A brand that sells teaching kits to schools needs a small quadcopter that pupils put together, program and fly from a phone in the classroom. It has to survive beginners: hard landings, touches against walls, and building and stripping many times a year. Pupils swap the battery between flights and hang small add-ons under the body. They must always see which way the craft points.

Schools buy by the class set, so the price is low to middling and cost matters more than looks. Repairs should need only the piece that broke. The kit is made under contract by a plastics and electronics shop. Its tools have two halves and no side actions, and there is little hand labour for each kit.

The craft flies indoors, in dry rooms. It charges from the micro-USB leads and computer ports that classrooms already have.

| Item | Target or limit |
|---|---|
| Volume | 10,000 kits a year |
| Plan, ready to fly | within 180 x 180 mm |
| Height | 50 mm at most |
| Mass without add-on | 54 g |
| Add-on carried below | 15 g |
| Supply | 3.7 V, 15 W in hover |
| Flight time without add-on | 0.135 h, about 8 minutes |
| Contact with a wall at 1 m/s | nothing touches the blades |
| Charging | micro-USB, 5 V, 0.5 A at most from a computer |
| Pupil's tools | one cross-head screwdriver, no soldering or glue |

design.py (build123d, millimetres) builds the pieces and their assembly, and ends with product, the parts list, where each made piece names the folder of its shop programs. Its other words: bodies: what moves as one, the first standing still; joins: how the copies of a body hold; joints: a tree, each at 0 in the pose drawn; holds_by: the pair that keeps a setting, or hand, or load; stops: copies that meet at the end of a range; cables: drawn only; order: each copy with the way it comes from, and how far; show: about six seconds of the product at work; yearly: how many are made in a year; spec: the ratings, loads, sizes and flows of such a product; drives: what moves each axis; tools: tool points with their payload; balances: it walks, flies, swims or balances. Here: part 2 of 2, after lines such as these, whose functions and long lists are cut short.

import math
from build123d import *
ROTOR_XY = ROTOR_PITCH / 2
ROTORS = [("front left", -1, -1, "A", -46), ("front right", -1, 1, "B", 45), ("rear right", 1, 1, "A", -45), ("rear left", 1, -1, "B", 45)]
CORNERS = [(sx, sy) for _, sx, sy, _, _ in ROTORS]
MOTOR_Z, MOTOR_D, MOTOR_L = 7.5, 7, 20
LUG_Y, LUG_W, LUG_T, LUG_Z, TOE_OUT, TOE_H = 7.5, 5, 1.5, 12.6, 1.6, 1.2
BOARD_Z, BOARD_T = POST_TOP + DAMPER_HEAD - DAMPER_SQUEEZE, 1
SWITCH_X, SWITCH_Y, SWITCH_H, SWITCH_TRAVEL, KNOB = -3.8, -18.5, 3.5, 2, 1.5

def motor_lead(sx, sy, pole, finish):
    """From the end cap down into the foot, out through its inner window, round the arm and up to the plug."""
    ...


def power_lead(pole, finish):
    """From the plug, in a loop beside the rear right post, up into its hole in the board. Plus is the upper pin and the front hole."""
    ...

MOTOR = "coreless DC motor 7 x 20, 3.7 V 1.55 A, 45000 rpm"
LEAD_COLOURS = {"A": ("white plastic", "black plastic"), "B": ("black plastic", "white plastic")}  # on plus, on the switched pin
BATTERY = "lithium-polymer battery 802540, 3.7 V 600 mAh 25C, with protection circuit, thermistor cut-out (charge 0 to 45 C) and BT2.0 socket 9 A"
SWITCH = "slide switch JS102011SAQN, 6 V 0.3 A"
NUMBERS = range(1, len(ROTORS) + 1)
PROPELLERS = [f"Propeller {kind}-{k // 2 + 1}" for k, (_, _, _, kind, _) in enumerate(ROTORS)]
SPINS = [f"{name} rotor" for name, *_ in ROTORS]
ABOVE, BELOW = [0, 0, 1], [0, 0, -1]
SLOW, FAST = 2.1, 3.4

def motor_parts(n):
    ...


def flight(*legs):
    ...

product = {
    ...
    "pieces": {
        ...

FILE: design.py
        "Motor end cap": {"bought": MOTOR, "material": "PA6", "finish": "white plastic", "grams": 0.1},
        "Motor shaft": {"bought": MOTOR, "material": "hardened steel", "finish": "steel", "grams": 0.15},
        "Motor winding": {"bought": MOTOR, "material": "copper", "finish": "copper", "grams": 0.45},
        "Motor socket": {"bought": "socket PicoBlade 53261-0271, 2 pins 1.25 mm, 2 A", "material": "PA6", "finish": "white plastic", "grams": 0.1},
        "Motor plug": {"bought": "plug PicoBlade 51021-0200, 2 pins 1.25 mm, 2 A", "material": "PA6", "finish": "white plastic", "grams": 0.05},
        "Battery socket": {"bought": BATTERY, "material": "PA6", "finish": "white plastic", "grams": 0.2},
        "Battery plug": {"bought": "plug BT2.0 on a lead of AWG 20, 2 pins 1 mm, 9 A", "material": "PA6", "finish": "red plastic", "grams": 0.3},
        "Add-on socket": {"bought": "socket JST SH SM06B-SRSS-TB, 6 pins 1 mm, 1 A", "material": "PA6", "finish": "white plastic", "grams": 0.1},
        "Power switch": {"bought": SWITCH, "material": "steel", "finish": "nickel", "grams": 0.25},
        "Switch knob": {"bought": SWITCH, "material": "PA6", "finish": "black plastic", "grams": 0.03},
        "USB socket": {"bought": "USB micro-B socket 10118194, 5 V 1.8 A", "material": "stainless steel 304", "finish": "nickel", "grams": 0.25},
        "Wi-Fi module": {"bought": "Wi-Fi module ESP-12F, 3.3 V 0.3 W", "material": "FR4", "finish": "nickel", "grams": 1.5},
        "Battery": {"bought": BATTERY, "material": "pouch cell", "finish": "black plastic", "grams": 16},
    },
    "bodies": {
        "frame": ["Frame-1"],
        **{spin: [f"Motor shaft-{n}", f"Motor winding-{n}", propeller] for n, spin, propeller in zip(NUMBERS, SPINS, PROPELLERS)},
        "knob": ["Switch knob-1"],
    },
    "joins": [
        # The slit socket grips by its spring, with 7 to 22 N against a thrust of 0.26 N, and the guard's collar rings it
        *[[f"Motor can-{n}", "Frame-1", "press"] for n in NUMBERS],
        *[[f"Guard-{n}", "Frame-1", "snap"] for n in NUMBERS],
        *[[propeller, f"Motor shaft-{n}", "press"] for n, propeller in zip(NUMBERS, PROPELLERS)],
        *[[f"Motor socket-{n}", "Main board-1", "solder"] for n in NUMBERS],
        *[[part, "Main board-1", "solder"] for part in ("Add-on socket-1", "Power switch-1", "USB socket-1", "Wi-Fi module-1")],
        # The motor plugs hold by their friction lock and the battery plug by its sprung pins
        *[[f"Motor plug-{n}", f"Motor socket-{n}", "press"] for n in NUMBERS],
        ["Battery plug-1", "Battery socket-1", "press"],
        # The foam is pressed over the barometer and glued by two dots beside it, which leave its port open
        ["Barometer foam-1", "Main board-1", "glue"],
        *[[f"Damper-{n}", "Main board-1", "snap"] for n in NUMBERS],
        ["Canopy-1", "Main board-1", "snap"],
        ["Battery-1", "Frame-1", "snap"],
    ],
    "joints": [
        *[{"name": spin, "type": "hinge", "on": "frame", "moves": spin, "at": [sx * ROTOR_XY, sy * ROTOR_XY, MOTOR_Z + MOTOR_L], "axis": ABOVE}
          for spin, (sx, sy) in zip(SPINS, CORNERS)],
        {"name": "power", "type": "slide", "on": "frame", "moves": "knob", "at": [SWITCH_X, SWITCH_Y, BOARD_Z - SWITCH_H / 2], "axis": [1, 0, 0],
         "range": [0, SWITCH_TRAVEL], "holds_by": ["Power switch-1", "Switch knob-1"]},
    ],
    "stops": [{"joint": "power", "at": end, "between": ["Switch knob-1", "Power switch-1"]} for end in (0, SWITCH_TRAVEL)],
    # 0.77 mN m an ampere above 0.09 A: 1.25 A for good, 1.6 A at full throttle on a full cell; 45000 rpm unloaded, 30000 with its propeller
    "drives": [{"joint": spin, "by": [f"Motor can-{n}", f"Motor winding-{n}"], "rated": 0.0009, "peak": 0.0012, "speed": 45000 * 6, "brake": False}
               for n, spin in zip(NUMBERS, SPINS)],
    "tools": [{"on": "Frame-1", "at": [0, 0, LUG_Z], "payload_kg": 0.015}],
    "balances": True,
    # VBAT: the cell, 3.7 V, through the 9 A plug and its red and black lead (AWG 20) to J5: 3 to 4.5 A in hover, 6.5 A at full throttle, 8 A with all four motors at their limit
    #   and an add-on. The protection circuit in its head is the fuse; its thermistor lies on the pouch and shuts off the charge under 0 and over 45 C.
    # VSYS: VBAT behind the high-side MOSFET Q5, which the power switch SW1 turns on; off, it cuts the motors. It is the only stop besides the app's.
    # +3V3: from VBAT by the step-up converter U7 (3.96 V from a cell that sags to 2.5 V) and the regulator U5, which VSYS enables: 0.4 A for the processor U1,
    #   inertial sensor U2, barometer U3 and Wi-Fi module U4, all by tracks.
    # VBUS: USB socket J6, 5 V 0.7 A (0.5 A from a computer), to the switching charger U6, which gives the cell 0.8 A and loses 0.3 W. In flight this rail is dead.
    #   The TVS array U8, right behind the socket, clamps this rail and both data lines.
    # Add-on: socket J7 has VSYS behind the 0.5 A fuse F1, ground, a serial port and the I2C bus.
    # Motors, by a white and a black lead (AWG 28): front left Q1 and J1, front right Q2 and J2, rear right Q3 and J3, rear left Q4 and J4. Each runs on 1.6 A at most.
    #   Starting or blocked, its 0.83 ohm would take 5 A: a shunt and a comparator in U1 end each pulse at 1.8 A, and after 0.3 s at that limit the craft disarms.
    # The B motors have their leads changed over in the plug, and so turn anticlockwise. There are no brakes, encoders or fans.
    "cables": [
        *[motor_lead(sx, sy, pole, finish) for _, sx, sy, kind, _ in ROTORS for pole, finish in zip((sy, -sy), LEAD_COLOURS[kind])],
        power_lead(1, "#c0281e plastic"),
        power_lead(-1, "black plastic"),
    ],
    # Motors and board come with their plugs on their leads; each plug is listed at the step where it is plugged in
    "order": [
        {"put": ["Frame-1"]},
        *[{"put": motor_parts(n), "from": ABOVE, "travel": 12} for n in NUMBERS],
        {"put": [f"Guard-{n}" for n in NUMBERS], "from": ABOVE, "travel": 30},
        {"group": "controller", "steps": [
            {"put": ["Main board-1"]},
            {"put": ["Wi-Fi module-1", *[f"Motor socket-{n}" for n in NUMBERS]], "from": ABOVE, "travel": 8},
            {"put": ["Add-on socket-1", "USB socket-1"], "from": BELOW, "travel": 8},
            {"put": ["Power switch-1", "Switch knob-1"], "from": BELOW, "travel": 8},
            {"put": ["Barometer foam-1"], "from": ABOVE, "travel": 8},
            {"put": [f"Damper-{n}" for n in NUMBERS], "from": ABOVE, "travel": 8},
        ]},
        {"put": ["@controller"], "from": ABOVE, "travel": 20},
        {"put": [f"Board screw-{n}" for n in NUMBERS], "from": ABOVE, "travel": 15},
        *[{"put": [f"Motor plug-{n}" for n, (_, sy) in zip(NUMBERS, CORNERS) if sy == side], "from": [0, side, 0], "travel": 6} for side in (-1, 1)],
        {"put": PROPELLERS, "from": ABOVE, "travel": 10},
        {"put": ["Canopy-1"], "from": ABOVE, "travel": 20},
        {"put": ["Battery-1", "Battery socket-1"], "from": [1, 0, 0], "travel": 55},
        {"put": ["Battery plug-1"], "from": [1, 0, 0], "travel": 8},
    ],
    "show": [
        {"move": {"power": SWITCH_TRAVEL}, "seconds": 0.3},
        {"move": {"power": 0}, "seconds": 0.3},
        *flight((0.7, [0.7] * 4), (1.2, [FAST * 1.2] * 4), (1, (SLOW, SLOW, FAST, FAST)), (1, (FAST, SLOW, SLOW, FAST)), (1, (FAST, SLOW, FAST, SLOW)), (0.7, [0.7] * 4)),
    ],
    "spec": {"size": [172, 172, None], "grams": 54, "volts": 3.7, "watts": 15, "run_hours": 0.135},
}
